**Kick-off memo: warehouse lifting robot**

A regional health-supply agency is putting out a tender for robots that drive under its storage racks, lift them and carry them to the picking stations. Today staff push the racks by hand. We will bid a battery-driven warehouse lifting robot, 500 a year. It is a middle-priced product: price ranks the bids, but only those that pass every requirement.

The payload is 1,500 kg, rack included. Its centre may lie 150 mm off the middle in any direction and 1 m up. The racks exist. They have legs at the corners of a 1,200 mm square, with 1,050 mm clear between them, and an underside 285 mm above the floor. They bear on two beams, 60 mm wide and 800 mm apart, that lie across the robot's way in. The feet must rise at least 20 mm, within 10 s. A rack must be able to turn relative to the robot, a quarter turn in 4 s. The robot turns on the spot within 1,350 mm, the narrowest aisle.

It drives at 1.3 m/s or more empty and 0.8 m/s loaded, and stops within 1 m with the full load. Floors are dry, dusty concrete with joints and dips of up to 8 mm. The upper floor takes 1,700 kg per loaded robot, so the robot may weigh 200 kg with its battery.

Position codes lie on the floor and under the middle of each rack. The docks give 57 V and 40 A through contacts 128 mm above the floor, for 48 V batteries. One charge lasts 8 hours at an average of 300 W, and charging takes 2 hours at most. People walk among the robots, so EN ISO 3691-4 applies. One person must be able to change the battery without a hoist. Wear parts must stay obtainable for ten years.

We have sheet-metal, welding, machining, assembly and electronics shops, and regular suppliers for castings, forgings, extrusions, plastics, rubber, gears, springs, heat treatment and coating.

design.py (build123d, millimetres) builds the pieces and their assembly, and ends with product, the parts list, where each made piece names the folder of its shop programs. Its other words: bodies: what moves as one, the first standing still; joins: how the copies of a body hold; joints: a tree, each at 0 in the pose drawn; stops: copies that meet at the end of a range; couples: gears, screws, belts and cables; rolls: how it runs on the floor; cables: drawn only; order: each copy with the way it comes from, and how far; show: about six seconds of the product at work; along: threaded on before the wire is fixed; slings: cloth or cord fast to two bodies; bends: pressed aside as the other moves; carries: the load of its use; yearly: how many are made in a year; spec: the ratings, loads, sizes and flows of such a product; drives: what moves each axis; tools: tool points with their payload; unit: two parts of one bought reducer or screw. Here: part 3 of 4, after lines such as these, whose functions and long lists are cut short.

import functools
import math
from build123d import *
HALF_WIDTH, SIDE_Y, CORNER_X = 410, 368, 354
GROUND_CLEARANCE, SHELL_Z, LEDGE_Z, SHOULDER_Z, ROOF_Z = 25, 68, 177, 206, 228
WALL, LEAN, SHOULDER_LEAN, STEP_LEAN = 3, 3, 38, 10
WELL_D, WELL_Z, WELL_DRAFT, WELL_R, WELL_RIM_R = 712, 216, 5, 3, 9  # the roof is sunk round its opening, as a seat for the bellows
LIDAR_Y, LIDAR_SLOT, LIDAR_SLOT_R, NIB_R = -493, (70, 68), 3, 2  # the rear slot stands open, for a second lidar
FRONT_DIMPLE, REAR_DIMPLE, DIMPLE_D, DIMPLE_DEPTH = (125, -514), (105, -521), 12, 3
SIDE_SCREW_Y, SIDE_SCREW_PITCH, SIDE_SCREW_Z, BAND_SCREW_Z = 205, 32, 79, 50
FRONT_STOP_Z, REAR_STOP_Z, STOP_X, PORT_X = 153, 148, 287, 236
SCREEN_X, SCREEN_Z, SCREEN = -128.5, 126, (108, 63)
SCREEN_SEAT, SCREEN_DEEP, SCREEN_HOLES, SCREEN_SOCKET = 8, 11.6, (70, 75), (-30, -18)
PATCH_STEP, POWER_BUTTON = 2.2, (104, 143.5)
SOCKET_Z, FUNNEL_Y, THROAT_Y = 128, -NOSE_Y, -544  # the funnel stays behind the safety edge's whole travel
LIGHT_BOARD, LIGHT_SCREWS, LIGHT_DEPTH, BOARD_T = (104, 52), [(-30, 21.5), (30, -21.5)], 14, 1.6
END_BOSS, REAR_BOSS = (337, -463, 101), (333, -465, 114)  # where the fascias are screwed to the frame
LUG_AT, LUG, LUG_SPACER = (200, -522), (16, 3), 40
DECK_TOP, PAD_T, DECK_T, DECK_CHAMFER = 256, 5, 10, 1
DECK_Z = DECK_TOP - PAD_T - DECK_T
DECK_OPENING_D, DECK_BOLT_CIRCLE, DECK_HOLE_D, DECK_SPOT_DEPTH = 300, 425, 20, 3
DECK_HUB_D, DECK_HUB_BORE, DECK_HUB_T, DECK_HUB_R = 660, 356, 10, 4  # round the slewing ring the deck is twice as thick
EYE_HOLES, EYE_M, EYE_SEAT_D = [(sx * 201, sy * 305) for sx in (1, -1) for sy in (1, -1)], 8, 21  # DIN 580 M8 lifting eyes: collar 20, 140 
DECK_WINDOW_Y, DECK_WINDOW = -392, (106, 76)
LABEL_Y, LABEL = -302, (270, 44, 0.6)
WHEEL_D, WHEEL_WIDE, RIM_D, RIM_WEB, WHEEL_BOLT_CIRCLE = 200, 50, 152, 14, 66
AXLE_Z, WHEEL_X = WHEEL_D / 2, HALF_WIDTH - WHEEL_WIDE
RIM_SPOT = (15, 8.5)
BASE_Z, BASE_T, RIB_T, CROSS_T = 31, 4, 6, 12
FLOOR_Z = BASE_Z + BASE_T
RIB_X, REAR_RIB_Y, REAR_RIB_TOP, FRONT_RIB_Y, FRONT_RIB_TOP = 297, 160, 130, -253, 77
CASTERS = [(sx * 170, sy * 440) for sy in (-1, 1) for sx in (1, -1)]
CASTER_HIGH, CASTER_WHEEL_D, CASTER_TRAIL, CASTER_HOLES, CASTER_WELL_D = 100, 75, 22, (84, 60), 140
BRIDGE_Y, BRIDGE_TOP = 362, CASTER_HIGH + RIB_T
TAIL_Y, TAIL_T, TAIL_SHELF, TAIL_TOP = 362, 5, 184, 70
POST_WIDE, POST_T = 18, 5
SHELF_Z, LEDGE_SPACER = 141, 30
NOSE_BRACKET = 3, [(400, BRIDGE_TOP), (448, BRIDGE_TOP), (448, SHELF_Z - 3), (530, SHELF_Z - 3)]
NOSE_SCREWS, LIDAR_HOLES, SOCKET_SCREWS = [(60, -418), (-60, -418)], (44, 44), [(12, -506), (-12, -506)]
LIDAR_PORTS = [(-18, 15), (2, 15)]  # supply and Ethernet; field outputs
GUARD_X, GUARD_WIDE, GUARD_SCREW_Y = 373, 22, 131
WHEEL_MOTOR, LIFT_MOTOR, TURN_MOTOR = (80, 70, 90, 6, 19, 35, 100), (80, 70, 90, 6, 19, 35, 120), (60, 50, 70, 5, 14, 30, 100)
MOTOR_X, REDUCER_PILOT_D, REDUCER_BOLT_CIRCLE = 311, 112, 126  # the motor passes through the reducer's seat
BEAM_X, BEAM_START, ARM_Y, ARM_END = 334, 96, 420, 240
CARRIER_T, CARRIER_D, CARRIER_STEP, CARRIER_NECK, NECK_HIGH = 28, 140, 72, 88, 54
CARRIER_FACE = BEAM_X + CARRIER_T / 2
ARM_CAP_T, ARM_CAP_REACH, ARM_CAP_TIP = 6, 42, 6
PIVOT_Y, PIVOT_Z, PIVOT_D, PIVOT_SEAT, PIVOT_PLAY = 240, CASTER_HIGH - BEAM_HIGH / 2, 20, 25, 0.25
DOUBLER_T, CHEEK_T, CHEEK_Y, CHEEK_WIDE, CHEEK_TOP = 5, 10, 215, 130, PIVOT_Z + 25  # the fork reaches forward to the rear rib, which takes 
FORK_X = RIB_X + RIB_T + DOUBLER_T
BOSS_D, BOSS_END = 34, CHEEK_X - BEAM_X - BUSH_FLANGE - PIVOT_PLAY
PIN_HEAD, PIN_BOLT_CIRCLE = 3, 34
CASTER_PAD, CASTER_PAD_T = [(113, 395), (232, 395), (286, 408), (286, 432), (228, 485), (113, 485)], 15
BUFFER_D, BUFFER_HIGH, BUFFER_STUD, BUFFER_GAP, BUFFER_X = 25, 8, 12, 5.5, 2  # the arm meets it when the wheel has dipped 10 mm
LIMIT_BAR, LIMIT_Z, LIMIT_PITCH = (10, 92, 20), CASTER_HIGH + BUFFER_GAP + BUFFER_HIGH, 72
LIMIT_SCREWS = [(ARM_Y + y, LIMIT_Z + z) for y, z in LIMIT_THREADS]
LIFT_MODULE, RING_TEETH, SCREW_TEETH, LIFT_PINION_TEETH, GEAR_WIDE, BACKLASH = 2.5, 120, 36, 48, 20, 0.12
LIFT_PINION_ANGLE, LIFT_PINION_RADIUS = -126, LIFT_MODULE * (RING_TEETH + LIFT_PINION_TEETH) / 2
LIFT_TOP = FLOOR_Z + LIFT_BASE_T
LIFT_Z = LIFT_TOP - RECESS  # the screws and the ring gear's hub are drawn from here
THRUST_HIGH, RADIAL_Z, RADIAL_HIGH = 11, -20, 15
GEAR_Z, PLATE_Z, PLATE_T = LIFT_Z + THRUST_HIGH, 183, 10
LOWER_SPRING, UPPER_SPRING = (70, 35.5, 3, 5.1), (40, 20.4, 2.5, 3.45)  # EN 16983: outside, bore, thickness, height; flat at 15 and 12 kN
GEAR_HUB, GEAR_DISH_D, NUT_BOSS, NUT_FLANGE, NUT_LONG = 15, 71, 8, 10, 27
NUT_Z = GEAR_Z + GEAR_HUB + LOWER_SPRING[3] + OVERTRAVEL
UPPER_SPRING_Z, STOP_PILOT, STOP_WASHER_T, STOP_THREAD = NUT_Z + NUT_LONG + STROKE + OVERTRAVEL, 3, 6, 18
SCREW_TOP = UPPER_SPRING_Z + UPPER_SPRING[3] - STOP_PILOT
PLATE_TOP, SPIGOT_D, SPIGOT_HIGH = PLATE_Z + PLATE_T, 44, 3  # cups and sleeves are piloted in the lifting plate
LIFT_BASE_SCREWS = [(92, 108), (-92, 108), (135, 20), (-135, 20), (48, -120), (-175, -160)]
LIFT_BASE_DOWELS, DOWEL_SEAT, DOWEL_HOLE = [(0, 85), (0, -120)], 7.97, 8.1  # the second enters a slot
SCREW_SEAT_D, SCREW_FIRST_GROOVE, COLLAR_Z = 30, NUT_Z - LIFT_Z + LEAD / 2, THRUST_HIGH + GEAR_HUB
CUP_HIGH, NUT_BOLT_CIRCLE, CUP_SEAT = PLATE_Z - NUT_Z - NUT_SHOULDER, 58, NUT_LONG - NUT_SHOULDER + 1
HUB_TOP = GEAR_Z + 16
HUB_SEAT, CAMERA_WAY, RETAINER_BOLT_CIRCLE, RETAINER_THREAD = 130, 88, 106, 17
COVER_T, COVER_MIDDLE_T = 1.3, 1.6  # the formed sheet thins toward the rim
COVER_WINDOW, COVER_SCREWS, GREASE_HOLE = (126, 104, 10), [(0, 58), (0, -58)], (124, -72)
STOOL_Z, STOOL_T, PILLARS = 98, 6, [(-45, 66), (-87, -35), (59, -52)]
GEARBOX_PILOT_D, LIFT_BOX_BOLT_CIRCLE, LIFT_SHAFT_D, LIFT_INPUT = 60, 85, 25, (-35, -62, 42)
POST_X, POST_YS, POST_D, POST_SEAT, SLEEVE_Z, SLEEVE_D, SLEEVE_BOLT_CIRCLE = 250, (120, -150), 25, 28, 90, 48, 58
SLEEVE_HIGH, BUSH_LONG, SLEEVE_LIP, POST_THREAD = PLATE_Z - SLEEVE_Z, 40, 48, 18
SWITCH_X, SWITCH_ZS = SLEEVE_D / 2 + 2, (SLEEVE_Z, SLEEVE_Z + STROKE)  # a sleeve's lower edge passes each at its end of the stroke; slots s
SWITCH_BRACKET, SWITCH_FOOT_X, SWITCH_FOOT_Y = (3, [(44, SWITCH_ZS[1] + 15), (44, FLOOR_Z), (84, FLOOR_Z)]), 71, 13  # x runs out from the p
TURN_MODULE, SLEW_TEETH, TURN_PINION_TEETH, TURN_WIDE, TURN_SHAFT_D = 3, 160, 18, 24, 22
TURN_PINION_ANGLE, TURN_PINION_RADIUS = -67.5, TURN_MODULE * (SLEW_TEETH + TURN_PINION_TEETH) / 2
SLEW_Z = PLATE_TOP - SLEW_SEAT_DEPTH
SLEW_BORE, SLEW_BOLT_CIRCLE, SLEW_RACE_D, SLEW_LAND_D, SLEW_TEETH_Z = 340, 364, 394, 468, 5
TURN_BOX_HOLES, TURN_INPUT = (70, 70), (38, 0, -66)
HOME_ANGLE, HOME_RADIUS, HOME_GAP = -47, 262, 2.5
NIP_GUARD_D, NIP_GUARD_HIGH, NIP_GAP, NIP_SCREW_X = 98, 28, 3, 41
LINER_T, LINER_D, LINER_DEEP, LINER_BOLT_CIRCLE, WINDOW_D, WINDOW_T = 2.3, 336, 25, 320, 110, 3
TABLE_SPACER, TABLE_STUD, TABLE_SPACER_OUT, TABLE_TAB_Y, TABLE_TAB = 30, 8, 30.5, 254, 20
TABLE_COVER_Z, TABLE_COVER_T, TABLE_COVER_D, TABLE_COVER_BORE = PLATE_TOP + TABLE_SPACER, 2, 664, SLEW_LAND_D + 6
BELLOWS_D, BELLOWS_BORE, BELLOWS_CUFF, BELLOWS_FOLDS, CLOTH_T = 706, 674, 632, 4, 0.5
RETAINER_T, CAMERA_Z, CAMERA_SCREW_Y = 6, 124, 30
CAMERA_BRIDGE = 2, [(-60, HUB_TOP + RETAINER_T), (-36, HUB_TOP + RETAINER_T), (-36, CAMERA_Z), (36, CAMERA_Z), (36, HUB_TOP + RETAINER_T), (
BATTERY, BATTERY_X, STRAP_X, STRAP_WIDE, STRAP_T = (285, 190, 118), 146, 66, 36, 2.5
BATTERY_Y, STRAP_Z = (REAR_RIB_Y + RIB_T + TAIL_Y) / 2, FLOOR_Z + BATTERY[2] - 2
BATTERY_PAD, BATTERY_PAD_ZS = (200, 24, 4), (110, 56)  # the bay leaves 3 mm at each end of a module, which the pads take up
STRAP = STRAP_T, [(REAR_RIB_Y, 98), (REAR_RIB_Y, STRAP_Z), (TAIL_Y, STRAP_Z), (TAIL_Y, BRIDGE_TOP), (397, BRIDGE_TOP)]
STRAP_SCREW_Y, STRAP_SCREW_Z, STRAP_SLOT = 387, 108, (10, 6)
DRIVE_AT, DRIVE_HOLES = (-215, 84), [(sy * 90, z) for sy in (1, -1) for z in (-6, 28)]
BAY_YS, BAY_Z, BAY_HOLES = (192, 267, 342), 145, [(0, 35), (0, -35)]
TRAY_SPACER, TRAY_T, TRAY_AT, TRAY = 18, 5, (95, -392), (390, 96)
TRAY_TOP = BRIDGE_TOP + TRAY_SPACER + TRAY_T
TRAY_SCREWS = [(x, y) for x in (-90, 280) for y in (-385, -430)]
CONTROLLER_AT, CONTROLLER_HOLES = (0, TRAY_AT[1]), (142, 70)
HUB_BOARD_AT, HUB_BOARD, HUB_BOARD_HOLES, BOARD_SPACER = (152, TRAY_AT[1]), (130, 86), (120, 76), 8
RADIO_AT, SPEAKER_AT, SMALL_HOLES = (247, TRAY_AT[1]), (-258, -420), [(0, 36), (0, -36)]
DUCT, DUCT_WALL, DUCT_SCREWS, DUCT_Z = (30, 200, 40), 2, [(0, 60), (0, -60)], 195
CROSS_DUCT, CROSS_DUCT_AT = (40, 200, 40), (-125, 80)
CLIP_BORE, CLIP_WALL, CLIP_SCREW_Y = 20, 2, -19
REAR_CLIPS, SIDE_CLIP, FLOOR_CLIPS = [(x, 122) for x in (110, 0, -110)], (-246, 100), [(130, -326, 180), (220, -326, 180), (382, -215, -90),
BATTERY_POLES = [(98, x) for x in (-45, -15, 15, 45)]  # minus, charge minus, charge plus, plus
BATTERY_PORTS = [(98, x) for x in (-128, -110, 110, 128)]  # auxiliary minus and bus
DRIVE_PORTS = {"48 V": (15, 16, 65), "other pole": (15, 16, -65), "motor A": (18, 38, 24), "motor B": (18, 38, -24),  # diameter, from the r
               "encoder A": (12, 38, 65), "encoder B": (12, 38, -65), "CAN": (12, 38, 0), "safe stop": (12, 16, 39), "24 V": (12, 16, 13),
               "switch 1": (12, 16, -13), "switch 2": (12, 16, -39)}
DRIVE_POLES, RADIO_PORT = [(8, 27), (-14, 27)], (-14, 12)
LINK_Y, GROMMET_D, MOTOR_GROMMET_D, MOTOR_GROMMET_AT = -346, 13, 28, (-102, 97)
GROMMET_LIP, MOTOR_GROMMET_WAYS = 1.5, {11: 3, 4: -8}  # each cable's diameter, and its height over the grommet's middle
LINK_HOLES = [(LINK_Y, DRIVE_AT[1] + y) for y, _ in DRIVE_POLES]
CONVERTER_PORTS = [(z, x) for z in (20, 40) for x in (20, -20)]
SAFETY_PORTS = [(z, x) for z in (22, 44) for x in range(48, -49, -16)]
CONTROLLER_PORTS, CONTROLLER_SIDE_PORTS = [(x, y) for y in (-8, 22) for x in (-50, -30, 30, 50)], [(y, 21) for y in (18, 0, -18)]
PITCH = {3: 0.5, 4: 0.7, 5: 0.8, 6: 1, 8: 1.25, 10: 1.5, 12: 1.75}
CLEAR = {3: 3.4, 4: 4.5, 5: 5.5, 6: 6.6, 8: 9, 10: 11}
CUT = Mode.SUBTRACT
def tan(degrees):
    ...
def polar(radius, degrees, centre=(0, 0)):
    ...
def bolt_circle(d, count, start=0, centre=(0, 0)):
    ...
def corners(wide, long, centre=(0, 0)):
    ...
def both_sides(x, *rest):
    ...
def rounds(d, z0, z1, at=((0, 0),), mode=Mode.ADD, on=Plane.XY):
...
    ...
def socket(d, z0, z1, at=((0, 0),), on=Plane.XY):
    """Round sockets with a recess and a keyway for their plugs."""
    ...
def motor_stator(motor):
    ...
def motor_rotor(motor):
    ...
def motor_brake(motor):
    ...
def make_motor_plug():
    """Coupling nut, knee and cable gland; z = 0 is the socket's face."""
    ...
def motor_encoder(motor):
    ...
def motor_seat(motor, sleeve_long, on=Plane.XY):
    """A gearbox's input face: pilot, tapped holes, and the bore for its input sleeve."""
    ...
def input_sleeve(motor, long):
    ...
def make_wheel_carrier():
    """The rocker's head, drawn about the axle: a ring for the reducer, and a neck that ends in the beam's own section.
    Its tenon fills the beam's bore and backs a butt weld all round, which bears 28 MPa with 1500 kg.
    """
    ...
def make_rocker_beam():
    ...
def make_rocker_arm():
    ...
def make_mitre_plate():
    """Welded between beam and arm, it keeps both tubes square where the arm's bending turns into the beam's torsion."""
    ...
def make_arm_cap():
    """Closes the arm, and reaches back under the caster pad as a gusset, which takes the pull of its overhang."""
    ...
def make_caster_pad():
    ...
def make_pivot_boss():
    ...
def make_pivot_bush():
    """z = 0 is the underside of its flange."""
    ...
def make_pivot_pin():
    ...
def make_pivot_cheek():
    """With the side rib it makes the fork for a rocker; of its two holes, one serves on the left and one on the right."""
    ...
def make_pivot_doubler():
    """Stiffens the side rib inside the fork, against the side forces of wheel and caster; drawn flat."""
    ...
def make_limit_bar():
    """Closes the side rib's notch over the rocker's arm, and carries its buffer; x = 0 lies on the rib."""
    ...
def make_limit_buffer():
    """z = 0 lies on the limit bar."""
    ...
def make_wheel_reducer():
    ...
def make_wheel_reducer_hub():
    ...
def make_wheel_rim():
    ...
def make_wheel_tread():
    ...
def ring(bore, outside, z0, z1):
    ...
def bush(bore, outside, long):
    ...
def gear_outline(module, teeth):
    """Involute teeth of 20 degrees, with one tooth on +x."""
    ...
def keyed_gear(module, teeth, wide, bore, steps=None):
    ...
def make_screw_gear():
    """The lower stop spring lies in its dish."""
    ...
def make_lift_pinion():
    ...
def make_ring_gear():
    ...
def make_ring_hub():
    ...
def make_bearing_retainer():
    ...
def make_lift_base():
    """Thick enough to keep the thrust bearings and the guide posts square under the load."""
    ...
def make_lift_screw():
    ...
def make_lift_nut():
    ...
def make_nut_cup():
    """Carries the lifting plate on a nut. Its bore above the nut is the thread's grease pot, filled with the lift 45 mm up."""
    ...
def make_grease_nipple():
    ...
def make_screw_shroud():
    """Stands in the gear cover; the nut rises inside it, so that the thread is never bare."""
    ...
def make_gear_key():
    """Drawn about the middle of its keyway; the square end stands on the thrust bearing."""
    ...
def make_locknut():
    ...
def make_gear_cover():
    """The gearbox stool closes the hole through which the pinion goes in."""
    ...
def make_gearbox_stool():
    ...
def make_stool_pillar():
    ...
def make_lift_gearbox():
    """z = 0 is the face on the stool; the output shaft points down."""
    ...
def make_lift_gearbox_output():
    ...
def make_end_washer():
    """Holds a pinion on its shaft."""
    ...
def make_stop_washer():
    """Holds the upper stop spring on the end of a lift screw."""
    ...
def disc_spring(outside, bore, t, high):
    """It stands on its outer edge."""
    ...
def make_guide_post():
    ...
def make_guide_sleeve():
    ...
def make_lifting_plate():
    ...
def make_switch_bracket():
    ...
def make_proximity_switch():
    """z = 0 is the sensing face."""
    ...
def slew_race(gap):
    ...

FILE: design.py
def make_slewing_inner_ring():
    """Its bore runs on as a dust collar into the deck's hub."""
    with BuildPart() as inner:
        revolved([(SLEW_BORE, 0), (SLEW_RACE_D - 1, 0), (SLEW_RACE_D, 0.5), *slew_race(0), (SLEW_RACE_D, 35), (SLEW_BORE + 7, 35), (SLEW_BORE + 7, 47), (SLEW_BORE, 47)])
        holes(CLEAR[8], 0, 35, SLEW_SCREWS)
        holes(14.5, 26, 35, SLEW_SCREWS)
        toward_plug = Plane.XZ.rotated((0, 0, -17))
        holes(14, SLEW_BORE / 2 - 1, SLEW_BORE / 2 + 1, [(0, 33)], toward_plug)  # the plug through which the balls were filled
        holes(5, SLEW_BORE / 2, SLEW_BORE / 2 + 3, [(0, 33)], toward_plug)
        rounds(7, SLEW_BORE / 2 - 9, SLEW_BORE / 2 + 1, [(0, 23)], on=Plane.XZ)  # grease nipple
    return inner.part


def make_slewing_outer_ring():
    top = DECK_Z - DECK_HUB_T - SLEW_Z
    with BuildPart() as outer:
        extrude(Pos(0, 0, SLEW_TEETH_Z) * gear_outline(TURN_MODULE, SLEW_TEETH), TURN_WIDE, dir=(0, 0, 1))
        rounds(SLEW_LAND_D, SLEW_TEETH_Z, top)
        revolved([(0, 0), (SLEW_RACE_D + 0.14, 0), *slew_race(0.14), (SLEW_RACE_D + 0.14, top), (0, top)], CUT)
        holes(10, top - 20, top, bolt_circle(DECK_BOLT_CIRCLE, 8))
    return outer.part


def make_turn_gearbox():
    """z = 0 is the face under the lifting plate; the output shaft points up."""
    with BuildPart() as case:
        blocks(90, 90, -12, 0, r=10)
        rounds(84, -23, -12)
        blocks(76, 76, -99, -23, r=4)
        turned([(GEARBOX_PILOT_D - 0.03, -1, 6)])
        holes(28.08, -15, 6)
        holes(44.4, -53.1, -14.9)
        holes(6, -12, 0, corners(*TURN_BOX_HOLES))
        motor_seat(TURN_MOTOR, 40, TURN_INPUT_FACE)
    return case.part


def make_turn_gearbox_output():
    seat = SLEW_Z + SLEW_TEETH_Z - PLATE_Z
    with BuildPart() as shaft:
        turned([(44, -52.8, -15), (28, -15, seat), (TURN_SHAFT_D, seat, seat + TURN_WIDE - 0.5)])
        shaft_key(TURN_SHAFT_D, seat + 1, seat + TURN_WIDE - 2)
        holes(8, seat + TURN_WIDE - 18, seat + TURN_WIDE)
    return shaft.part


def make_turn_pinion():
    return keyed_gear(TURN_MODULE, TURN_PINION_TEETH, TURN_WIDE, TURN_SHAFT_D)


def make_nip_guard():
    """Fills both nips between the turn pinion and the slewing ring; drawn about the pinion's axis."""
    with BuildPart() as guard:
        rounds(NIP_GUARD_D, 0, NIP_GUARD_HIGH)
        holes(TURN_MODULE * (TURN_PINION_TEETH + 2) + 2 * NIP_GAP, 0, NIP_GUARD_HIGH)
        holes(TURN_MODULE * (SLEW_TEETH + 2) + 2 * NIP_GAP, 0, NIP_GUARD_HIGH, [polar(-TURN_PINION_RADIUS, TURN_PINION_ANGLE)])
        holes(CLEAR[4], 0, NIP_GUARD_HIGH, both_sides(NIP_SCREW_X, 0))
    return guard.part


def make_table_cover():
    """Lies 6 mm under the deck's hub, too close for a finger; the home switch and the heads of screws stand through it."""
    with BuildPart() as cover:
        rounds(TABLE_COVER_D, 0, TABLE_COVER_T)
        for d, spots in ((TABLE_COVER_BORE, [(0, 0)]), (CLEAR[5], TABLE_SPOTS), (40, [TURN_PINION_AT]), (10, NIP_SCREWS), (30, [HOME_AT])):
            holes(d, 0, TABLE_COVER_T, spots)
    return cover.part


def make_bellows():
    """Hook-and-loop tape holds its lowest leaf in the roof's well, and its cuff on the table cover."""
    high = TABLE_COVER_Z + TABLE_COVER_T - WELL_Z
    pitch = high / (2 * BELLOWS_FOLDS)
    with BuildPart() as bellows:
        add(ring(BELLOWS_BORE, BELLOWS_D, 0, high))
        add(ring(BELLOWS_CUFF, BELLOWS_D, high, high + CLOTH_T))
        for k in range(2 * BELLOWS_FOLDS):
            crease = 2 * CLOTH_T * (-1) ** k
            add(ring(BELLOWS_BORE + crease, BELLOWS_D + crease, k * pitch + CLOTH_T, (k + 1) * pitch), mode=CUT)
    return bellows.part


def make_camera_window():
    with BuildPart() as window:
        rounds(WINDOW_D, 0, WINDOW_T)
    return window.part


def liner_form(grow, plate_d):
    """The camera well upside down, as it is formed: a cone on a plate."""
    edge = 2 * grow * tan(11)
    with BuildPart() as form:
        revolved([(0, -10), (plate_d, -10), (plate_d, grow), (272 + edge, grow), (132 + edge, LINER_DEEP + grow), (0, LINER_DEEP + grow)])
    return form.part


def make_well_liner():
    with BuildPart() as liner:
        add(liner_form(LINER_T, LINER_D))
        add(liner_form(0, LINER_D + 10), mode=CUT)
        holes(CAMERA_WAY, 0, 2 * LINER_DEEP)
        holes(5, 0, LINER_T, LINER_SCREWS)
    return liner.part


# ================================================================ sensors, battery and electronics
def make_camera_bridge():
    with BuildPart() as bridge:
        folded(CAMERA_BRIDGE, -36, 36)
        holes(CLEAR[5], HUB_TOP, CAMERA_Z, both_sides(RETAINER_BOLT_CIRCLE / 2, 0))
        holes(CLEAR[4], CAMERA_Z, CAMERA_Z + 2, CAMERA_SCREWS)
    return bridge.part


def make_code_camera():
    """Body, ring light and lens; it looks along +z."""
    with BuildPart() as camera:
        blocks(24, 72, 0, 3, r=6)
        blocks(42, 42, 0, 24, r=4)
        revolved([(0, 24), (48, 24), (48, 36), (30, 36), (26, 31), (20, 31), (20, 38), (15, 38), (14, 36), (0, 36)])
        socket(12, 20, 27, [(13, 15)], Plane.XZ)
        holes(CLEAR[4], 0, 3, CAMERA_SCREWS)
    return camera.part


def make_lidar_body():
    with BuildPart() as body:
        blocks(60, 60, 0, 42, r=4)
        chamfer(body.edges().group_by(Axis.Z)[-1], 1.5)
        holes(3, 0, 8, corners(*LIDAR_HOLES))
        socket(12, 29, 36, LIDAR_PORTS, Plane.YZ.rotated((0, 0, 180)))
        rounds(5.5, -33.5, 33.5, both_sides(22, 37.5), on=Plane.YZ)  # the heads of its case screws
        for x in (-30, 25.5):
            rounds(13, x, x + 4.5, both_sides(22, 37.5), on=Plane.YZ)  # and their bosses
    return body.part


def make_lidar_head():
    with BuildPart() as head:
        revolved([(0, 42), (48, 42), (47, 44), (42.5, 44), (39.5, 72), (42, 72), (42, 77), (38, 79), (20, 80.5), (0, 81)])
        blocks(50, 54, 42, 43, r=3)
    return head.part


def make_charging_socket():
    """z = 0 is its face in the funnel's throat."""
    with BuildPart() as housing:
        blocks(48, 20, -58, -6, r=2)
        blocks(43, 18, -6, 0, r=5)
        blocks(40, 15, -4, 0, r=3.5, mode=CUT)  # a rim, and a collar round each power pin
        rounds(17, -4, 0, both_sides(11, 0))
        holes(14, -12, 0, both_sides(11, 0))
        holes(4, -6, 0, [(0, 3), (0, -3)])
        holes(4, 2, 10, [(THROAT_Y - y, x) for x, y in SOCKET_SCREWS], Plane.ZX)
    return housing.part


def contact_pin(d, long):
    with BuildPart() as pin:
        revolved([(0, -long), (d, -long), (d, -2), (d / 2, -1), (0, -1)])
    return pin.part


def make_battery():
    wide, long, high = BATTERY
    with BuildPart() as pack:
        blocks(wide, long, 0, high)
        chamfer(pack.edges(), 6)
        blocks(STRAP_WIDE + 0.4, long, high - 2, high, both_sides(BATTERY_X - STRAP_X, 0), mode=CUT)
        blocks(110, 24, high - 18, high, [(0, 22), (0, -22)], 6, CUT)  # a sunk handle
        blocks(98, 24, high - 18, high - 5, mode=CUT)
        socket(26, long / 2, long / 2 + 8, BATTERY_POLES, Plane.ZX)
        socket(12, long / 2, long / 2 + 8, BATTERY_PORTS, Plane.ZX)
    return pack.part


def make_battery_pad():
    with BuildPart() as pad:
        blocks(*BATTERY_PAD[:2], 0, BATTERY_PAD[2])
    return pad.part


def make_battery_strap():
    with BuildPart() as strap:
        folded(STRAP, -STRAP_WIDE / 2, STRAP_WIDE / 2)
        blocks(*STRAP_SLOT, BRIDGE_TOP, BRIDGE_TOP + STRAP_T, [(STRAP_SCREW_Y, 0)], STRAP_SLOT[1] / 2, CUT)
        holes(6, REAR_RIB_Y - STRAP_T, REAR_RIB_Y, [(0, STRAP_SCREW_Z)], Plane.YZ)
    return strap.part


def make_servo_drive():
    """Two channels; z = 0 lies on the side rib, which takes its heat, and the sockets look up (+y)."""
    with BuildPart() as drive:
        blocks(194, 72, 0, 4, r=4)
        blocks(156, 72, 4, 50, r=3)
        blocks(3, 60, 50, 56, [(x, 0) for x in range(-70, 71, 14)])
        for d, *spot in DRIVE_PORTS.values():
            socket(d, 35, 42, [tuple(spot)], Plane.ZX)
        for turn in (0, 180):  # 48 V on to the next drive, at either end
            socket(15, 77, 84, DRIVE_POLES, Plane.YZ.rotated((0, 0, turn)))
        holes(CLEAR[5], 0, 4, DRIVE_HOLES)
    return drive.part


def grommet(hole, ways):
    with BuildPart() as body:
        rounds(hole, 0, RIB_T)
        for z in (-GROMMET_LIP, RIB_T):
            rounds(hole + 2, z, z + GROMMET_LIP)
        for d, y in ways.items():
            holes(d, -GROMMET_LIP, RIB_T + GROMMET_LIP, [(0, y)])
    return body.part


def make_cable_clip():
    """The bundle runs along x; z = 0 lies on the frame."""
    r = CLIP_BORE / 2 + CLIP_WALL
    with BuildPart() as clip:
        rounds(2 * r, -6, 6, [(0, r)], on=Plane.YZ)
        blocks(12, 28, 0, CLIP_WALL, [(0, -12)])
        holes(CLIP_BORE, -6, 6, [(0, r + 0.2)], Plane.YZ)
        holes(CLEAR[5], 0, CLIP_WALL, [(0, CLIP_SCREW_Y)])
    return clip.part


def wiring_duct(wide, long, high):
    with BuildPart() as duct:
        blocks(wide, long, 0, high - DUCT_WALL)
        blocks(wide - 2 * DUCT_WALL, long, DUCT_WALL, high, mode=CUT)
        blocks(wide, 8, 8, high, [(0, y) for y in range(-80, 81, 20)], mode=CUT)
        holes(CLEAR[5], 0, DUCT_WALL, DUCT_SCREWS)
    return duct.part


def duct_lid(wide, long, high):
    with BuildPart() as lid:
        blocks(wide, long, high - DUCT_WALL, high)
    return lid.part

def make_contactor():
    with BuildPart() as contactor:
        blocks(24, 84, 0, 4, r=10)
        turned([(52, 0, 54)])
        rounds(11, 54, 66, both_sides(14, 0))  # main terminals
        socket(11, 24, 33, [(0, 20)], Plane.YZ.rotated((0, 0, 45)))  # coil and feedback contact
        holes(CLEAR[5], 0, 4, BAY_HOLES)
    return contactor.part


def make_fuse_holder():
    with BuildPart() as holder:
        blocks(24, 84, 0, 4, r=10)
        blocks(58, 44, 0, 54, r=4)
        blocks(20, 18, 54, 62, r=2)  # the fuse link
        rounds(11, 54, 66, both_sides(20, 0))
        socket(11, 21, 28, [(20, 19)], Plane.ZX)  # the converter's own fused way
        holes(CLEAR[5], 0, 4, BAY_HOLES)
    return holder.part


def make_converter():
    with BuildPart() as converter:
        blocks(64, 84, 0, 4, r=4)
        blocks(64, 56, 4, 50, r=3)
        blocks(2, 50, 50, 58, [(x, 0) for x in range(-28, 29, 8)])
        socket(12, 27, 34, CONVERTER_PORTS, Plane.ZX)
        holes(CLEAR[5], 0, 4, BAY_HOLES)
    return converter.part


def make_safety_controller():
    with BuildPart() as unit:
        blocks(118, 84, 0, 4, r=4)
        blocks(118, 48, 4, 56, r=3)
        socket(12, 23, 30, SAFETY_PORTS, Plane.ZX)
        holes(CLEAR[5], 0, 4, corners(BAY_YS[2] - BAY_YS[1], 2 * BAY_HOLES[0][1]))
    return unit.part


def make_electronics_tray():
    with BuildPart() as tray:
        blocks(*TRAY, 0, TRAY_T, [TRAY_AT], 6)
        holes(CLEAR[5], 0, TRAY_T, TRAY_SCREWS)
        holes(4, 0, TRAY_T, TRAY_THREADS)
        holes(3, 0, TRAY_T, BOARD_SCREWS)
    return tray.part


def make_main_controller():
    with BuildPart() as controller:
        blocks(152, 84, 0, 3, r=4)
        blocks(128, 76, 3, 34, r=3)
        socket(12, 33, 39, CONTROLLER_PORTS)
        socket(12, 63, 70, CONTROLLER_SIDE_PORTS, Plane.YZ.rotated((0, 0, 180)))
        holes(CLEAR[4], 0, 3, corners(*CONTROLLER_HOLES))
    return controller.part


def make_distribution_board():
    with BuildPart() as board:
        blocks(*HUB_BOARD, 0, BOARD_T, r=3)
        holes(3.2, 0, BOARD_T, corners(*HUB_BOARD_HOLES))
    return board.part


def make_radio():
    with BuildPart() as radio:
        blocks(24, 84, 0, 3, r=6)
        blocks(44, 58, 0, 24, r=3)
        socket(12, 28, 34, [RADIO_PORT], Plane.XZ)
        rounds(9, 24, 40, [(10, 16)])  # stub aerial
        holes(CLEAR[4], 0, 3, SMALL_HOLES)
    return radio.part


def make_speaker():
    with BuildPart() as speaker:
        blocks(20, 84, 0, 3, r=8)
        revolved([(0, 0), (54, 0), (54, 22), (48, 22), (18, 15), (0, 17)])
        holes(CLEAR[4], 0, 3, SMALL_HOLES)
    return speaker.part


# ================================================================ standard parts
@functools.cache
def cap_screw(m, long):
    """ISO 4762"""
    with BuildPart() as screw:
        turned([(m, -long, 0), ({3: 5.5, 4: 7, 5: 8.5, 6: 10, 8: 13, 10: 16}[m], 0, m)])
        hexagon({3: 2.5, 4: 3, 5: 4, 6: 5, 8: 6, 10: 8}[m], 0.45 * m, m, CUT)
    return screw.part


@functools.cache
def button_screw(m, long):
    """ISO 7380"""
    head, high = {3: 5.7, 4: 7.6, 5: 9.5, 6: 10.5, 8: 14, 10: 17.5}[m], 0.55 * m
    with BuildPart() as screw:
        revolved([(0, -long), (m - 1, -long), (m, 0.5 - long), (m, 0), (head, 0), (head, 0.15 * high), (0.9 * head, 0.4 * high), (0.68 * head, 0.78 * high), (0.4 * head, high), (0, high)])
        hexagon(0.6 * m, 0.3 * high, high, CUT)
    return screw.part


@functools.cache
def sunk_screw(m, long):
    """ISO 10642"""
    with BuildPart() as screw:
        revolved([(0, -long), (m - 1, -long), (m, 0.5 - long), (m, -0.62 * m), (2.24 * m, 0), (0, 0)])
        hexagon({6: 4, 10: 6}[m], -0.43 * m, 0, CUT)
    return screw.part


@functools.cache
def tapping_screw(d, long):
    with BuildPart() as screw:
        revolved([(0, -long), (0.2 * d, -long), (d, 0.8 * d - long), (d, 0), (1.9 * d, 0), (1.9 * d, 0.48 * d), (1.24 * d, 0.83 * d), (0, 0.83 * d)])
    return screw.part


@functools.cache
def hex_nut(m, flats, high, collar=0):
    with BuildPart() as nut:
        hexagon(flats, 0, high)
        if collar:
            rounds(0.9 * flats, high, high + collar)
        holes(m, 0, high + collar)
    return nut.part


@functools.cache
def hex_spacer(m, long, stud=0):
    with BuildPart() as spacer:
        hexagon({3: 5.5, 5: 8}[m], 0, long)
        if stud:
            rounds(m, -stud, 0)
        else:
            holes(m, 0, 2 * m)
        holes(m, long - 2 * m, long)
    return spacer.part


def dowel(d, long):
    with BuildPart() as pin:
        turned([(d, 0, long)])
    return pin.part


def ring_bearing(inner):
    gap, edge = (0, 120) if inner else (0.14, 150)
    with BuildPart() as race:
        revolved([(edge, 0), (133 + gap, 0), (133 + gap, 5), (139 + gap, 8), (133 + gap, 11), (133 + gap, 16), (edge, 16)])
    return race.part


def taper_bearing(inner):
    """One ring of a 32004, the cone with its rollers or the cup; the cone's back face lies at z = 0."""
    with BuildPart() as race:
        revolved([(38.5, 3), (33, RADIAL_HIGH), *([(20, RADIAL_HIGH), (20, 0), (30, 0)] if inner else [(42, RADIAL_HIGH), (42, 3)])])
    return race.part


# ================================================================ assembly
def down(points, z):
    return [Pos(x, y, z) for x, y in points]


def up(points, z):
    return [Location((x, y, z), (180, 0, 0)) for x, y in points]


def copies(piece, *levels):
    """A copy of the piece at every combination of places, outermost first."""
    places = [Location()]
    for level in levels:
        places = [outer * inner for outer in places for inner in level]
    return [place * piece for place in places]


REAR = Rot(0, 0, 180)
HALVES = [Location(), REAR]  # front and rear, or left and right
NOSES = [Rot(0, 0, -90), Rot(0, 0, 90)]
ACROSS = [half * Plane.YZ.location for half in HALVES]  # z outward through the left and the right side, y up
RIBS = [Plane.YZ.offset(x).location for x in (RIB_X, -RIB_X - RIB_T)]
AXLES = [side * Pos(0, AXLE_Z) for side in ACROSS]
WHEEL_MOTORS = [axle * Location((0, 0, MOTOR_X), turn) for axle, turn in zip(AXLES, (180, 0))]  # sockets to the front
FLIPS = [Location(), Rot(0, 180, 0)]  # turned over, the left rocker's pieces serve the right one
MITRES = [Pos(0, 0, PIVOT_Z) * flip * Pos(BEAM_X, ARM_Y) for flip in FLIPS]
PIVOTS = [Pos(0, PIVOT_Y, PIVOT_Z) * side for side in ACROSS]
LIMIT_BARS = [Pos(0, ARM_Y, LIMIT_Z) * half * Pos(RIB_X + RIB_T, 0) for half in HALVES]
CASTER_AXLES = [Location((x + side, y + CASTER_TRAIL, CASTER_WHEEL_D / 2), (0, 90, 0)) for x, y in CASTERS for side in (15.75, -15.75)]
SCREW_UNITS = [Location((*at, LIFT_Z), clock) for at, clock in zip(SCREWS, SCREW_CLOCKS)]
CUPS = [place * Pos(0, 0, PLATE_Z - CUP_HIGH - LIFT_Z) for place in SCREW_UNITS]
LIFT_BOX, TURN_BOX = Pos(*LIFT_PINION_AT, STOOL_Z + STOOL_T), Pos(*TURN_PINION_AT, PLATE_Z)
LIFT_CLOCK = Rot(0, 0, LIFT_PINION_ANGLE + 180 + 180 / LIFT_PINION_TEETH)
TURN_CLOCK = Rot(0, 0, TURN_PINION_ANGLE + 180 + 180 / TURN_PINION_TEETH)
LIFT_SEAT, TURN_SEAT = LIFT_BOX * LIFT_INPUT_FACE.location, TURN_BOX * TURN_INPUT_FACE.location
END_WASHERS = up([LIFT_PINION_AT], GEAR_Z) + down([TURN_PINION_AT], SLEW_Z + SLEW_TEETH_Z + TURN_WIDE)
SWITCH_POST = Location((*POSTS[3], 0), -90)
SWITCHES = [SWITCH_POST * Location((SWITCH_X, 0, z), (0, -90, 0)) for z in SWITCH_ZS] + [Pos(*HOME_AT, DECK_Z - DECK_HUB_T - HOME_GAP)]
SWITCH_WALLS = [(SWITCH_X - SWITCH_BRACKET[1][0][0], 3)] * 2 + [(PLATE_TOP - SWITCHES[2].position.Z, PLATE_T)]
CAMERAS = [Pos(0, 0, CAMERA_Z + 2), Location((0, 0, CAMERA_Z), (0, 180, 0))]
STOPS = [half * pocket_floor(s * STOP_X, z).location for half, z in zip(HALVES, (FRONT_STOP_Z, REAR_STOP_Z)) for s in (1, -1)]
LIGHTS = [half * light_plane(s).location for half in HALVES for s in (1, -1)]
PORT, BUTTON = pocket_floor(-PORT_X, FRONT_STOP_Z).location, REAR * panel_plane(*POWER_BUTTON).location
CHARGER, DISPLAY = REAR * facing(0, THROAT_Y, SOCKET_Z).location, REAR * panel_plane(SCREEN_X, SCREEN_Z).location
TABS = [half * Pos(0, s * SIDE_SCREW_Y) for half, s in zip(HALVES * 2, (-1, 1, 1, -1))]  # the front pair first
LEDGE_SPOTS = both_sides(*FRONT_DIMPLE) + both_sides(REAR_DIMPLE[0], -REAR_DIMPLE[1])
DUCTS = [*[side * Location((0, DUCT_Z, RIB_X + RIB_T), 90) for side in ACROSS], Plane.ZX.offset(RIB_T - BRIDGE_Y).location * Pos(*CROSS_DUCT_AT[::-1])]
CLIPS = [*[Location((x, y, FLOOR_Z), turn) for x, y, turn in FLOOR_CLIPS], RIBS[1] * Pos(*SIDE_CLIP, RIB_T), *[facing(x, REAR_RIB_Y, z).location for x, z in REAR_CLIPS]]


def on_rib(side, y, z, out=0):
    """A place on the outer face of the left (0) or right (1) side rib."""
    return ACROSS[side] * Pos(-y if side else y, z, RIB_X + RIB_T + out)


DRIVES = [on_rib(side, *DRIVE_AT) for side in (0, 1)]
FUSE, CONTACTORS = on_rib(0, BAY_YS[2], BAY_Z), [on_rib(0, y, BAY_Z) for y in BAY_YS[1::-1]]
CONVERTER, SAFETY = on_rib(1, BAY_YS[0], BAY_Z), on_rib(1, sum(BAY_YS[1:]) / 2, BAY_Z)
BATTERIES = down(both_sides(BATTERY_X, BATTERY_Y), FLOOR_Z)
BAY_WALLS = [Plane.ZX.offset(REAR_RIB_Y + RIB_T).location * Location((BATTERY_PAD_ZS[0], 0, 0), 90), facing(0, TAIL_Y, BATTERY_PAD_ZS[1]).location]
CONTROLLER, BOARD = Pos(*CONTROLLER_AT, TRAY_TOP), Pos(*HUB_BOARD_AT, TRAY_TOP + BOARD_SPACER)
RADIO, SPEAKER, LIDAR = Pos(*RADIO_AT, TRAY_TOP), Pos(*SPEAKER_AT, BRIDGE_TOP), Pos(0, LIDAR_Y, SHELF_Z)

if __name__ == "__main__":
    assembly = Compound(children=[
        Pos(0, 0, BASE_Z) * make_base_plate(),  # Base plate-1
        *copies(make_side_rib(), RIBS),  # Side rib
        Location((0, REAR_RIB_Y + RIB_T, 0), (90, 0, 0)) * make_rear_rib(),  # Rear rib-1
        Location((0, FRONT_RIB_Y, 0), (90, 0, 0)) * make_front_rib(),  # Front rib-1
        NOSES[0] * make_caster_bridge(),  # Caster bridge-1
        NOSES[1] * make_tail_bridge(),  # Tail bridge-1
        *copies(make_caster_gusset(), [REAR], [Plane.YZ.offset(x).location for x in GUSSET_XS]),  # Caster gusset
        Rot(90, 0, 0) * make_front_band(),  # Front band-1
        REAR * Rot(90, 0, 0) * make_rear_band(),  # Rear band-1
        *copies(make_end_post(), [half * Pos(x, y) for half, boss in zip(HALVES, (END_BOSS, REAR_BOSS)) for x, y, _ in both_sides(*boss)], NOSES[1:]),  # End post
        *copies(make_pivot_doubler(), [Plane.YZ.offset(x).location for x in (FORK_X - DOUBLER_T, -FORK_X)]),  # Pivot doubler
        *copies(make_pivot_cheek(), [Pos(0, CHEEK_Y)], HALVES),  # Pivot cheek
        *copies(make_shell_tab(), TABS),  # Shell tab
        *copies(button_screw(5, 8), TABS[:2], ACROSS[:1], down(both_sides(SIDE_SCREW_PITCH / 2, BAND_SCREW_Z), HALF_WIDTH)),  # Tab screw
        *copies(make_safety_edge(), HALVES, [Pos(0, 0, GROUND_CLEARANCE)]),  # Safety edge

        *copies(make_caster_plate(), down(CASTERS, 0)),  # Caster plate
        *copies(make_caster_fork(), down(CASTERS, 0)),  # Caster fork
        *copies(make_caster_wheel(), CASTER_AXLES),  # Caster wheel
        *copies(make_caster_tyre(), CASTER_AXLES),  # Caster tyre
        *copies(cap_screw(10, 25), up(CASTER_SCREWS[:8], CASTER_HIGH - 5)),  # Caster screw
        *copies(hex_nut(10, 16, 8.4, 3), down(CASTER_SCREWS[:8], BRIDGE_TOP)),  # Caster nut
        *copies(cap_screw(10, 20), up(CASTER_SCREWS[8:], CASTER_HIGH - 5)),  # Pad screw

        *copies(make_wheel_carrier(), [Plane.YZ.offset(x).location * Pos(0, AXLE_Z) for x in (BEAM_X, -BEAM_X)]),  # Wheel carrier
        *copies(make_rocker_beam(), MITRES),  # Rocker beam
        *copies(make_mitre_plate(), MITRES, [MITRE_FACE.location]),  # Mitre plate
        *copies(make_rocker_arm(), MITRES, NOSES[:1], FLIPS[1:]),  # Rocker arm
        *copies(make_arm_cap(), [Pos(0, ARM_Y, PIVOT_Z)], [Plane.YZ.offset(x).location for x in (ARM_END, -ARM_END - ARM_CAP_T)]),  # Arm cap
        *copies(make_caster_pad(), [Pos(0, 0, CASTER_HIGH + z) * flip for z, flip in zip((0, CASTER_PAD_T), FLIPS)]),  # Caster pad
        *copies(make_pivot_boss(), PIVOTS, [Pos(0, 0, BEAM_X)]),  # Pivot boss
        *copies(make_pivot_bush(), PIVOTS, [Pos(0, 0, BEAM_X)], FLIPS, [Pos(0, 0, BOSS_END)]),  # Pivot bush
        *copies(make_pivot_pin(), PIVOTS, [Pos(0, 0, RIB_X)]),  # Pivot pin
        *copies(button_screw(5, 8), PIVOTS, up(bolt_circle(PIN_BOLT_CIRCLE, 2), RIB_X - PIN_HEAD)),  # Pin screw
        *copies(make_limit_bar(), LIMIT_BARS),  # Limit bar
        *copies(make_limit_buffer(), LIMIT_BARS, [Pos(BUFFER_X, 0)]),  # Limit buffer
        *copies(button_screw(8, 16), [on_rib(side, y, z, -RIB_T) for side in (0, 1) for y, z in LIMIT_SCREWS], FLIPS[1:]),  # Limit screw
        *copies(make_wheel_reducer(), WHEEL_MOTORS),  # Wheel reducer
        *copies(input_sleeve(WHEEL_MOTOR, 72), WHEEL_MOTORS),  # Wheel reducer input
        *copies(make_wheel_reducer_hub(), WHEEL_MOTORS),  # Wheel reducer hub
        *copies(cap_screw(6, 35), AXLES, up(bolt_circle(REDUCER_BOLT_CIRCLE, 6), CARRIER_FACE - CARRIER_T)),  # Reducer screw
        *copies(motor_stator(WHEEL_MOTOR), WHEEL_MOTORS),  # Wheel motor
        *copies(motor_rotor(WHEEL_MOTOR), WHEEL_MOTORS),  # Wheel motor rotor
        *copies(motor_brake(WHEEL_MOTOR), WHEEL_MOTORS),  # Wheel motor brake
        *copies(motor_encoder(WHEEL_MOTOR), WHEEL_MOTORS),  # Wheel motor encoder
        *copies(make_motor_plug(), WHEEL_MOTORS, [PLUG_SEAT.location]),  # Motor plug
        *copies(cap_screw(6, 20), [*WHEEL_MOTORS, LIFT_SEAT], up(bolt_circle(WHEEL_MOTOR[2], 4, 45), -10)),  # Motor screw
        *copies(make_wheel_rim(), AXLES, [Pos(0, 0, WHEEL_X)]),  # Wheel rim
        *copies(make_wheel_tread(), AXLES, [Pos(0, 0, WHEEL_X)]),  # Wheel tread
        *copies(cap_screw(8, 16), AXLES, down(bolt_circle(WHEEL_BOLT_CIRCLE, 6, 30), HALF_WIDTH - RIM_SPOT[1])),  # Wheel screw
        *copies(make_wheel_guard(), HALVES, [Location((GUARD_X, 0, 0), 90)]),  # Wheel guard
        *copies(button_screw(5, 8), down(GUARD_SCREWS, FLOOR_Z + 2) + down(SWITCH_SCREWS, FLOOR_Z + 3)),  # Foot screw

        Pos(0, 0, FLOOR_Z) * make_lift_base(),  # Lift base-1
        *copies(dowel(8, 20), down(LIFT_BASE_DOWELS, BASE_Z + 0.5)),  # Dowel
        *copies(button_screw(8, 20), up(LIFT_BASE_SCREWS + POSTS, BASE_Z)),  # Base screw
        *copies(make_camera_window(), [Pos(0, 0, FLOOR_Z - WINDOW_T), Pos(0, 0, PLATE_TOP + LINER_T - LINER_DEEP)]),  # Camera window
        *copies(ring(32, 47, 0, 7.5), down(SCREWS, LIFT_Z)),  # Thrust bearing seat
        *copies(ring(30, 46.6, 7.5, THRUST_HIGH), down(SCREWS, LIFT_Z)),  # Thrust bearing washer
        *copies(taper_bearing(False), down(SCREWS, LIFT_Z + RADIAL_Z)),  # Screw bearing outer ring
        *copies(taper_bearing(True), down(SCREWS, LIFT_Z + RADIAL_Z)),  # Screw bearing inner ring
        *copies(make_locknut(), down(SCREWS, LIFT_Z + RADIAL_Z)),  # Locknut
        *copies(make_floor_plug(), down(SCREWS, BASE_Z)),  # Floor plug
        *copies(make_lift_screw(), SCREW_UNITS),  # Lift screw
        *copies(make_gear_key(), SCREW_UNITS, [Pos(SCREW_SEAT_D / 2 - 4, 0, KEY_Z)]),  # Gear key
        *copies(make_screw_gear(), SCREW_UNITS, [Pos(0, 0, GEAR_Z - LIFT_Z)]),  # Screw gear
        *copies(disc_spring(*LOWER_SPRING), down(SCREWS, GEAR_Z + GEAR_HUB)),  # Lower stop spring
        *copies(make_lift_nut(), SCREW_UNITS, [Pos(0, 0, NUT_Z - LIFT_Z)]),  # Lift nut
        *copies(make_nut_cup(), CUPS),  # Nut cup
        *copies(make_grease_nipple(), CUPS, [NIPPLE_SEAT.location]),  # Grease nipple
        *copies(cap_screw(6, 20), SCREW_UNITS, up(NUT_HOLES, NUT_Z + NUT_BOSS - LIFT_Z)),  # Cup screw
        *copies(disc_spring(*UPPER_SPRING), down(SCREWS, UPPER_SPRING_Z)),  # Upper stop spring
        *copies(make_stop_washer(), down(SCREWS, SCREW_TOP)),  # Stop washer
        *copies(sunk_screw(10, 20), down(SCREWS, SCREW_TOP + STOP_WASHER_T)),  # Stop screw
        Pos(0, 0, LIFT_Z) * make_ring_hub(),  # Ring hub-1
        Pos(0, 0, GEAR_Z) * ring_bearing(True),  # Ring bearing inner ring-1
        Pos(0, 0, GEAR_Z) * ring_bearing(False),  # Ring bearing outer ring-1
        Pos(0, 0, GEAR_Z) * make_ring_gear(),  # Ring gear-1
        Pos(0, 0, HUB_TOP) * make_bearing_retainer(),  # Bearing retainer-1
        *copies(cap_screw(5, 45), [Pos(x, y, HUB_TOP + RETAINER_T + 2 * (abs(y) < 1)) for x, y in RETAINER_SCREWS]),  # Retainer screw
        Location() * make_gear_cover(),  # Gear cover-1
        *copies(make_screw_shroud(), down(SCREWS, COVER_Z)),  # Screw shroud
        *copies(button_screw(4, 6), down(COVER_SCREWS, COVER_Z + COVER_MIDDLE_T)),  # Cover screw
        *copies(make_stool_pillar(), down(PILLAR_SPOTS, LIFT_TOP)),  # Stool pillar
        Pos(*LIFT_PINION_AT, STOOL_Z) * make_gearbox_stool(),  # Gearbox stool-1
        *copies(ring(8.4, 21, 0, 4), down(PILLAR_SPOTS, STOOL_Z + STOOL_T)),  # Pillar washer
        *copies(cap_screw(8, 70), down(PILLAR_SPOTS, STOOL_Z + STOOL_T + 4)),  # Pillar screw
        LIFT_BOX * make_lift_gearbox(),  # Lift gearbox-1
        LIFT_SEAT * input_sleeve(LIFT_MOTOR, 56),  # Lift gearbox input-1
        LIFT_BOX * LIFT_CLOCK * make_lift_gearbox_output(),  # Lift gearbox output-1
        *copies(button_screw(8, 16), up(bolt_circle(LIFT_BOX_BOLT_CIRCLE, 4, 45, LIFT_PINION_AT), STOOL_Z)),  # Gearbox screw
        Pos(*LIFT_PINION_AT, GEAR_Z) * LIFT_CLOCK * make_lift_pinion(),  # Lift pinion-1
        LIFT_SEAT * motor_stator(LIFT_MOTOR),  # Lift motor-1
        LIFT_SEAT * motor_rotor(LIFT_MOTOR),  # Lift motor rotor-1
        LIFT_SEAT * motor_brake(LIFT_MOTOR),  # Lift motor brake-1
        LIFT_SEAT * motor_encoder(LIFT_MOTOR),  # Lift motor encoder-1
        *copies(make_guide_post(), down(POSTS, LIFT_TOP)),  # Guide post
        *copies(make_guide_sleeve(), down(POSTS, SLEEVE_Z)),  # Guide sleeve
        *copies(bush(POST_D, 32, BUSH_LONG), down(POSTS, SLEEVE_Z)),  # Guide bush
        *copies(make_end_washer(), END_WASHERS),  # End washer
        *copies(button_screw(8, 16), END_WASHERS, [Pos(0, 0, 3)]),  # End screw
        Pos(0, 0, PLATE_Z) * make_lifting_plate(),  # Lifting plate-1
        *copies(sunk_screw(6, 20), down(SEAT_SCREWS, SLEW_Z) + down(PLATE_SCREWS, PLATE_TOP)),  # Plate screw
        SWITCH_POST * make_switch_bracket(),  # Switch bracket-1
        *copies(make_proximity_switch(), SWITCHES),  # Proximity switch
        *copies(hex_nut(12, 17, 4), [s * p for s, (z, t) in zip(SWITCHES, SWITCH_WALLS) for p in (Pos(0, 0, z), *up([(0, 0)], z - t))]),  # Switch nut

        Pos(0, 0, SLEW_Z) * make_slewing_inner_ring(),  # Slewing inner ring-1
        Pos(0, 0, SLEW_Z) * make_slewing_outer_ring(),  # Slewing outer ring-1
        *copies(cap_screw(8, 35), down(SLEW_SCREWS, SLEW_Z + 26)),  # Slewing screw
        TURN_BOX * make_turn_gearbox(),  # Turn gearbox-1
        TURN_SEAT * input_sleeve(TURN_MOTOR, 40),  # Turn gearbox input-1
        TURN_BOX * TURN_CLOCK * make_turn_gearbox_output(),  # Turn gearbox output-1
        Pos(*TURN_PINION_AT, SLEW_Z + SLEW_TEETH_Z) * TURN_CLOCK * make_turn_pinion(),  # Turn pinion-1
        TURN_SEAT * motor_stator(TURN_MOTOR),  # Turn motor-1
        TURN_SEAT * motor_rotor(TURN_MOTOR),  # Turn motor rotor-1
        TURN_SEAT * motor_brake(TURN_MOTOR),  # Turn motor brake-1
        TURN_SEAT * motor_encoder(TURN_MOTOR),  # Turn motor encoder-1
        *copies(cap_screw(5, 20), [TURN_SEAT], up(bolt_circle(TURN_MOTOR[2], 4, 45), -10)),  # Turn motor screw
        Pos(*TURN_PINION_AT, PLATE_TOP) * make_nip_guard(),  # Nip guard-1
        *copies(cap_screw(4, 35), down(NIP_SCREWS, PLATE_TOP + NIP_GUARD_HIGH)),  # Nip screw
        Location((0, 0, PLATE_TOP + LINER_T), (180, 0, 0)) * make_well_liner(),  # Well liner-1
        *copies(button_screw(4, 10), down(LINER_SCREWS, PLATE_TOP + LINER_T)),  # Liner screw
        *copies(hex_spacer(5, TABLE_SPACER, TABLE_STUD), down(TABLE_SPOTS, PLATE_TOP)),  # Table spacer
        Pos(0, 0, TABLE_COVER_Z) * make_table_cover(),  # Table cover-1
        *copies(button_screw(5, 10), down(TABLE_SPOTS, TABLE_COVER_Z + TABLE_COVER_T)),  # Table screw
        Pos(0, 0, WELL_Z) * make_bellows(),  # Bellows-1
        Pos(0, 0, DECK_Z) * make_deck(),  # Deck-1
        Pos(0, 0, DECK_TOP - PAD_T) * make_deck_pad(),  # Deck pad-1
        *copies(button_screw(10, 35), down(bolt_circle(DECK_BOLT_CIRCLE, 8), DECK_TOP - PAD_T - DECK_SPOT_DEPTH)),  # Deck screw
        *copies(make_eye_plug(), down(EYE_HOLES, DECK_TOP - PAD_T)),  # Eye plug
        Pos(0, DECK_WINDOW_Y, DECK_TOP - PAD_T) * make_rating_plate(),  # Rating plate-1

        Pos(0, LABEL_Y, DECK_TOP) * make_label_strip(),  # Label strip-1
        *copies(make_label_tab(), [Pos(0, LABEL_Y, DECK_TOP + LABEL[2])], HALVES, [Pos(LABEL[0] / 2 + 4, 0)]),  # Label tab

        Location() * make_camera_bridge(),  # Camera bridge-1
        *copies(make_code_camera(), CAMERAS),  # Code camera
        *copies(cap_screw(4, 16), down(CAMERA_SCREWS, CAMERA_Z + 5)),  # Camera screw
        *copies(hex_nut(4, 7, 3.2, 1.8), up(CAMERA_SCREWS, CAMERA_Z - 3)),  # Camera nut
        *copies(make_battery_pad(), down(both_sides(BATTERY_X, 0), 0), BAY_WALLS),  # Battery pad
        *copies(make_battery(), BATTERIES),  # Battery
        *copies(make_battery_strap(), down(both_sides(STRAP_X, 0), 0), NOSES[1:]),  # Battery strap
        *copies(button_screw(5, 8), down(both_sides(STRAP_X, 0), 0), [Pos(0, STRAP_SCREW_Y, BRIDGE_TOP + STRAP_T), facing(0, REAR_RIB_Y - STRAP_T, STRAP_SCREW_Z).location]),  # Strap screw
        *copies(make_servo_drive(), DRIVES),  # Servo drive
        *copies(grommet(GROMMET_D, {GROMMET_D - 4: 0}), RIBS, down(LINK_HOLES, 0)),  # Grommet
        *copies(grommet(MOTOR_GROMMET_D, MOTOR_GROMMET_WAYS), RIBS, down([MOTOR_GROMMET_AT], 0)),  # Motor grommet
        *copies(make_cable_clip(), CLIPS),  # Cable clip
        *copies(button_screw(5, 6), CLIPS, [Pos(0, CLIP_SCREW_Y, CLIP_WALL)]),  # Clip screw
        *copies(wiring_duct(*DUCT), DUCTS[:2]),  # Wiring duct
        *copies(duct_lid(*DUCT), DUCTS[:2]),  # Duct lid
        DUCTS[2] * wiring_duct(*CROSS_DUCT),  # Cross duct-1
        DUCTS[2] * duct_lid(*CROSS_DUCT),  # Cross duct lid-1
        *copies(button_screw(5, 8), DUCTS, down(DUCT_SCREWS, DUCT_WALL)),  # Duct screw
        FUSE * make_fuse_holder(),  # Fuse holder-1
        *copies(make_contactor(), CONTACTORS),  # Contactor
        CONVERTER * make_converter(),  # Converter-1
        SAFETY * make_safety_controller(),  # Safety controller-1
        *copies(cap_screw(5, 10), [on_rib(side, y, z, 4) for side in (0, 1) for y, z in DRIVE_SCREWS + BAY_SCREWS]),  # Bay screw
        *copies(make_nose_bracket(), NOSES),  # Nose bracket
        *copies(button_screw(6, 10), HALVES, down(NOSE_SCREWS, BRIDGE_TOP + 3)),  # Nose screw
        LIDAR * make_lidar_body(),  # Lidar body-1
        LIDAR * make_lidar_head(),  # Lidar head-1
        *copies(cap_screw(3, 8), up(LIDAR_SCREWS, SHELF_Z - 3)),  # Lidar screw
        CHARGER * make_charging_socket(),  # Charging socket-1
        *copies(contact_pin(6, 12), [CHARGER], down(both_sides(11, 0), 0)),  # Charging pin
        *copies(contact_pin(2, 6), [CHARGER], down([(0, 3), (0, -3)], 0)),  # Signal pin
        *copies(cap_screw(4, 10), [REAR], down(SOCKET_SCREWS, SHELF_Z)),  # Socket screw
        *copies(hex_spacer(5, TRAY_SPACER, 6), down(TRAY_SCREWS, BRIDGE_TOP)),  # Tray spacer
        Pos(0, 0, TRAY_TOP - TRAY_T) * make_electronics_tray(),  # Electronics tray-1
        *copies(button_screw(5, 12), down(TRAY_SCREWS, TRAY_TOP)),  # Tray screw
        CONTROLLER * make_main_controller(),  # Main controller-1
        RADIO * make_radio(),  # Radio-1
        SPEAKER * make_speaker(),  # Speaker-1
        *copies(button_screw(4, 8), down(TRAY_THREADS, TRAY_TOP + 3) + down(SPEAKER_SCREWS, BRIDGE_TOP + 3)),  # Unit screw
        *copies(hex_spacer(3, BOARD_SPACER, 4), down(BOARD_SCREWS, TRAY_TOP)),  # Board spacer
        BOARD * make_distribution_board(),  # Distribution board-1
        *copies(button_screw(3, 6), down(BOARD_SCREWS, TRAY_TOP + BOARD_SPACER + BOARD_T)),  # Board screw

        Location() * make_front_fascia(),  # Front fascia-1
        REAR * make_rear_fascia(),  # Rear fascia-1
        *copies(make_light_lens(), LIGHTS),  # Light lens
        *copies(make_light_board(), LIGHTS, [Pos(0, 0, -LIGHT_DEPTH - BOARD_T)]),  # Light board
        *copies(tapping_screw(2.9, 9.5), LIGHTS, up(LIGHT_SCREWS, -LIGHT_DEPTH - BOARD_T)),  # Light screw
        DISPLAY * make_touch_screen(),  # Touch screen-1
        *copies(tapping_screw(2.9, 9.5), [DISPLAY], up(corners(*SCREEN_HOLES), -SCREEN_DEEP)),  # Screen screw
        *copies(make_stop_button(), STOPS),  # Stop button
        *copies(make_stop_cap(), STOPS),  # Stop cap
        *copies(panel_nut(16, 20), STOPS, [Pos(0, 0, -WALL)]),  # Stop nut
        PORT * make_service_port(),  # Service port-1
        PORT * make_port_cap(),  # Port cap-1
        PORT * Pos(0, 0, -WALL) * panel_nut(19, 23),  # Port nut-1
        BUTTON * make_power_button(),  # Power button-1
        BUTTON * Pos(0, 0, -WALL - 0.05) * panel_nut(12, 15),  # Button nut-1
        *copies(cap_screw(4, 16), [facing(x, END_BOSS[1] - WALL, z).location for x, _, z in both_sides(*END_BOSS)]),  # Fascia screw
        *copies(hex_nut(4, 7, 3.2, 1.8), [facing(*at).location for at in both_sides(*END_BOSS)], up([(0, 0)], -POST_T)),  # Fascia nut
        *copies(tapping_screw(4.2, 16), [REAR * facing(*at).location for at in both_sides(*REAR_BOSS)], up([(0, 0)], -POST_T)),  # Boss screw
        *copies(hex_spacer(5, LUG_SPACER, BASE_T), down(LUG_SPOTS, FLOOR_Z)),  # Lug spacer
        *copies(button_screw(5, 10), down(LUG_SPOTS, FLOOR_Z + LUG_SPACER + LUG[1])),  # Lug screw
        *copies(hex_spacer(5, LEDGE_SPACER), down(LEDGE_SPOTS, SHELF_Z)),  # Ledge spacer
        *copies(button_screw(5, 10), up(LEDGE_SPOTS, SHELF_Z - NOSE_BRACKET[0])),  # Spacer screw
        Location() * make_front_shell(),  # Front shell-1
        REAR * make_rear_shell(),  # Rear shell-1
        *copies(button_screw(5, 10), down(LEDGE_SPOTS, LEDGE_Z - DIMPLE_DEPTH)),  # Ledge screw
        *copies(button_screw(5, 8), TABS, [side_wall().location], down(both_sides(SIDE_SCREW_PITCH / 2, 0), 0)),  # Shell screw
    ])


# ================================================================ product
def each(piece, *numbers):
    """Names of copies: each("Pin", 3) is Pin-1 to Pin-3, each("Pin", 2, 3) is Pin-2 and Pin-3."""
    first, last = (1, *numbers)[-2:]
    return [f"{piece}-{k}" for k in range(first, last + 1)]


def nth(k, *pieces):
    return [f"{piece}-{k}" for piece in pieces]


def batch(piece, size, k):
    """The k-th set of so many copies."""
    return each(piece, size * (k - 1) + 1, size * k)


def made(material, finish, *names, **more):
    return {name: {"folder": name.lower().replace(" ", "_"), "material": material, "finish": finish, **more} for name in names}


def standard(sold_as, *names, **more):
    return {name: {"bought": sold_as, **more} for name in names}


def unit(sold_as, *parts, **more):
    """A bought unit: each part is (name, finish, grams) and its threads, if it has any."""
    return {name: {"bought": sold_as, "finish": finish, "grams": grams, **({"threads": sum(threads, [])} if threads else {}), **more} for name, finish, grams, *threads in parts}


def threads(m, z0, z1, at=((0, 0),), on=Plane.XY, male=False, pitch=None):
    return [{"male": male, "d": m, "pitch": pitch or PITCH[m], "from": list(on.from_local_coords((x, y, z0))), "to": list(on.from_local_coords((x, y, z1)))} for x, y in at]


def seat_threads(motor, on=Plane.XY):
    return threads(motor[3], 0, 14, bolt_circle(motor[2], 4, 45), on)


def servo(name, rating, brake, grams, *socket_threads):
    return unit(f"brushless servo motor 48 V {rating} 3000 rpm IP65, with 24 V spring-applied brake of {brake} Nm and 17-bit encoder", (name, "black paint", 0.55 * grams),
                (f"{name} rotor", "steel", 0.25 * grams), (f"{name} brake", "dark grey paint", 0.16 * grams, *socket_threads), (f"{name} encoder", "black plastic", 0.04 * grams))


def motor_parts(name, k=1):
    return nth(k, name, f"{name} brake", f"{name} encoder")


def hinge(name, on, place, **more):
    return {"name": name, "type": "hinge", "on": on, "moves": name, "at": list(place.position), "axis": list(place.z_axis.direction), **more}


def put(names, way=None, travel=40):
    return {"put": [names] if isinstance(names, str) else names, **({"from": list(way), "travel": travel} if way else {})}


def group(name, steps, way, travel):
    return [{"group": name, "steps": steps}, put("@" + name, way, travel)]


def axis_of(place, sign=1):
    return tuple(place.z_axis.direction * sign)


ABOVE, BELOW, AHEAD, BEHIND = (0, 0, 1), (0, 0, -1), (0, -1, 0), (0, 1, 0)
SIDES = [(1, "left", (1, 0, 0), (-1, 0, 0)), (2, "right", (-1, 0, 0), (1, 0, 0))]  # number, name, outward, inward
THREE, FOUR = (1, 2, 3), (1, 2, 3, 4)
CROSS_MEMBERS = nth(1, "Rear rib", "Front rib", "Caster bridge", "Tail bridge")
FRAME_GREY, FASCIA_BLACK = "#a9abab paint", "#2e2f33 plastic"
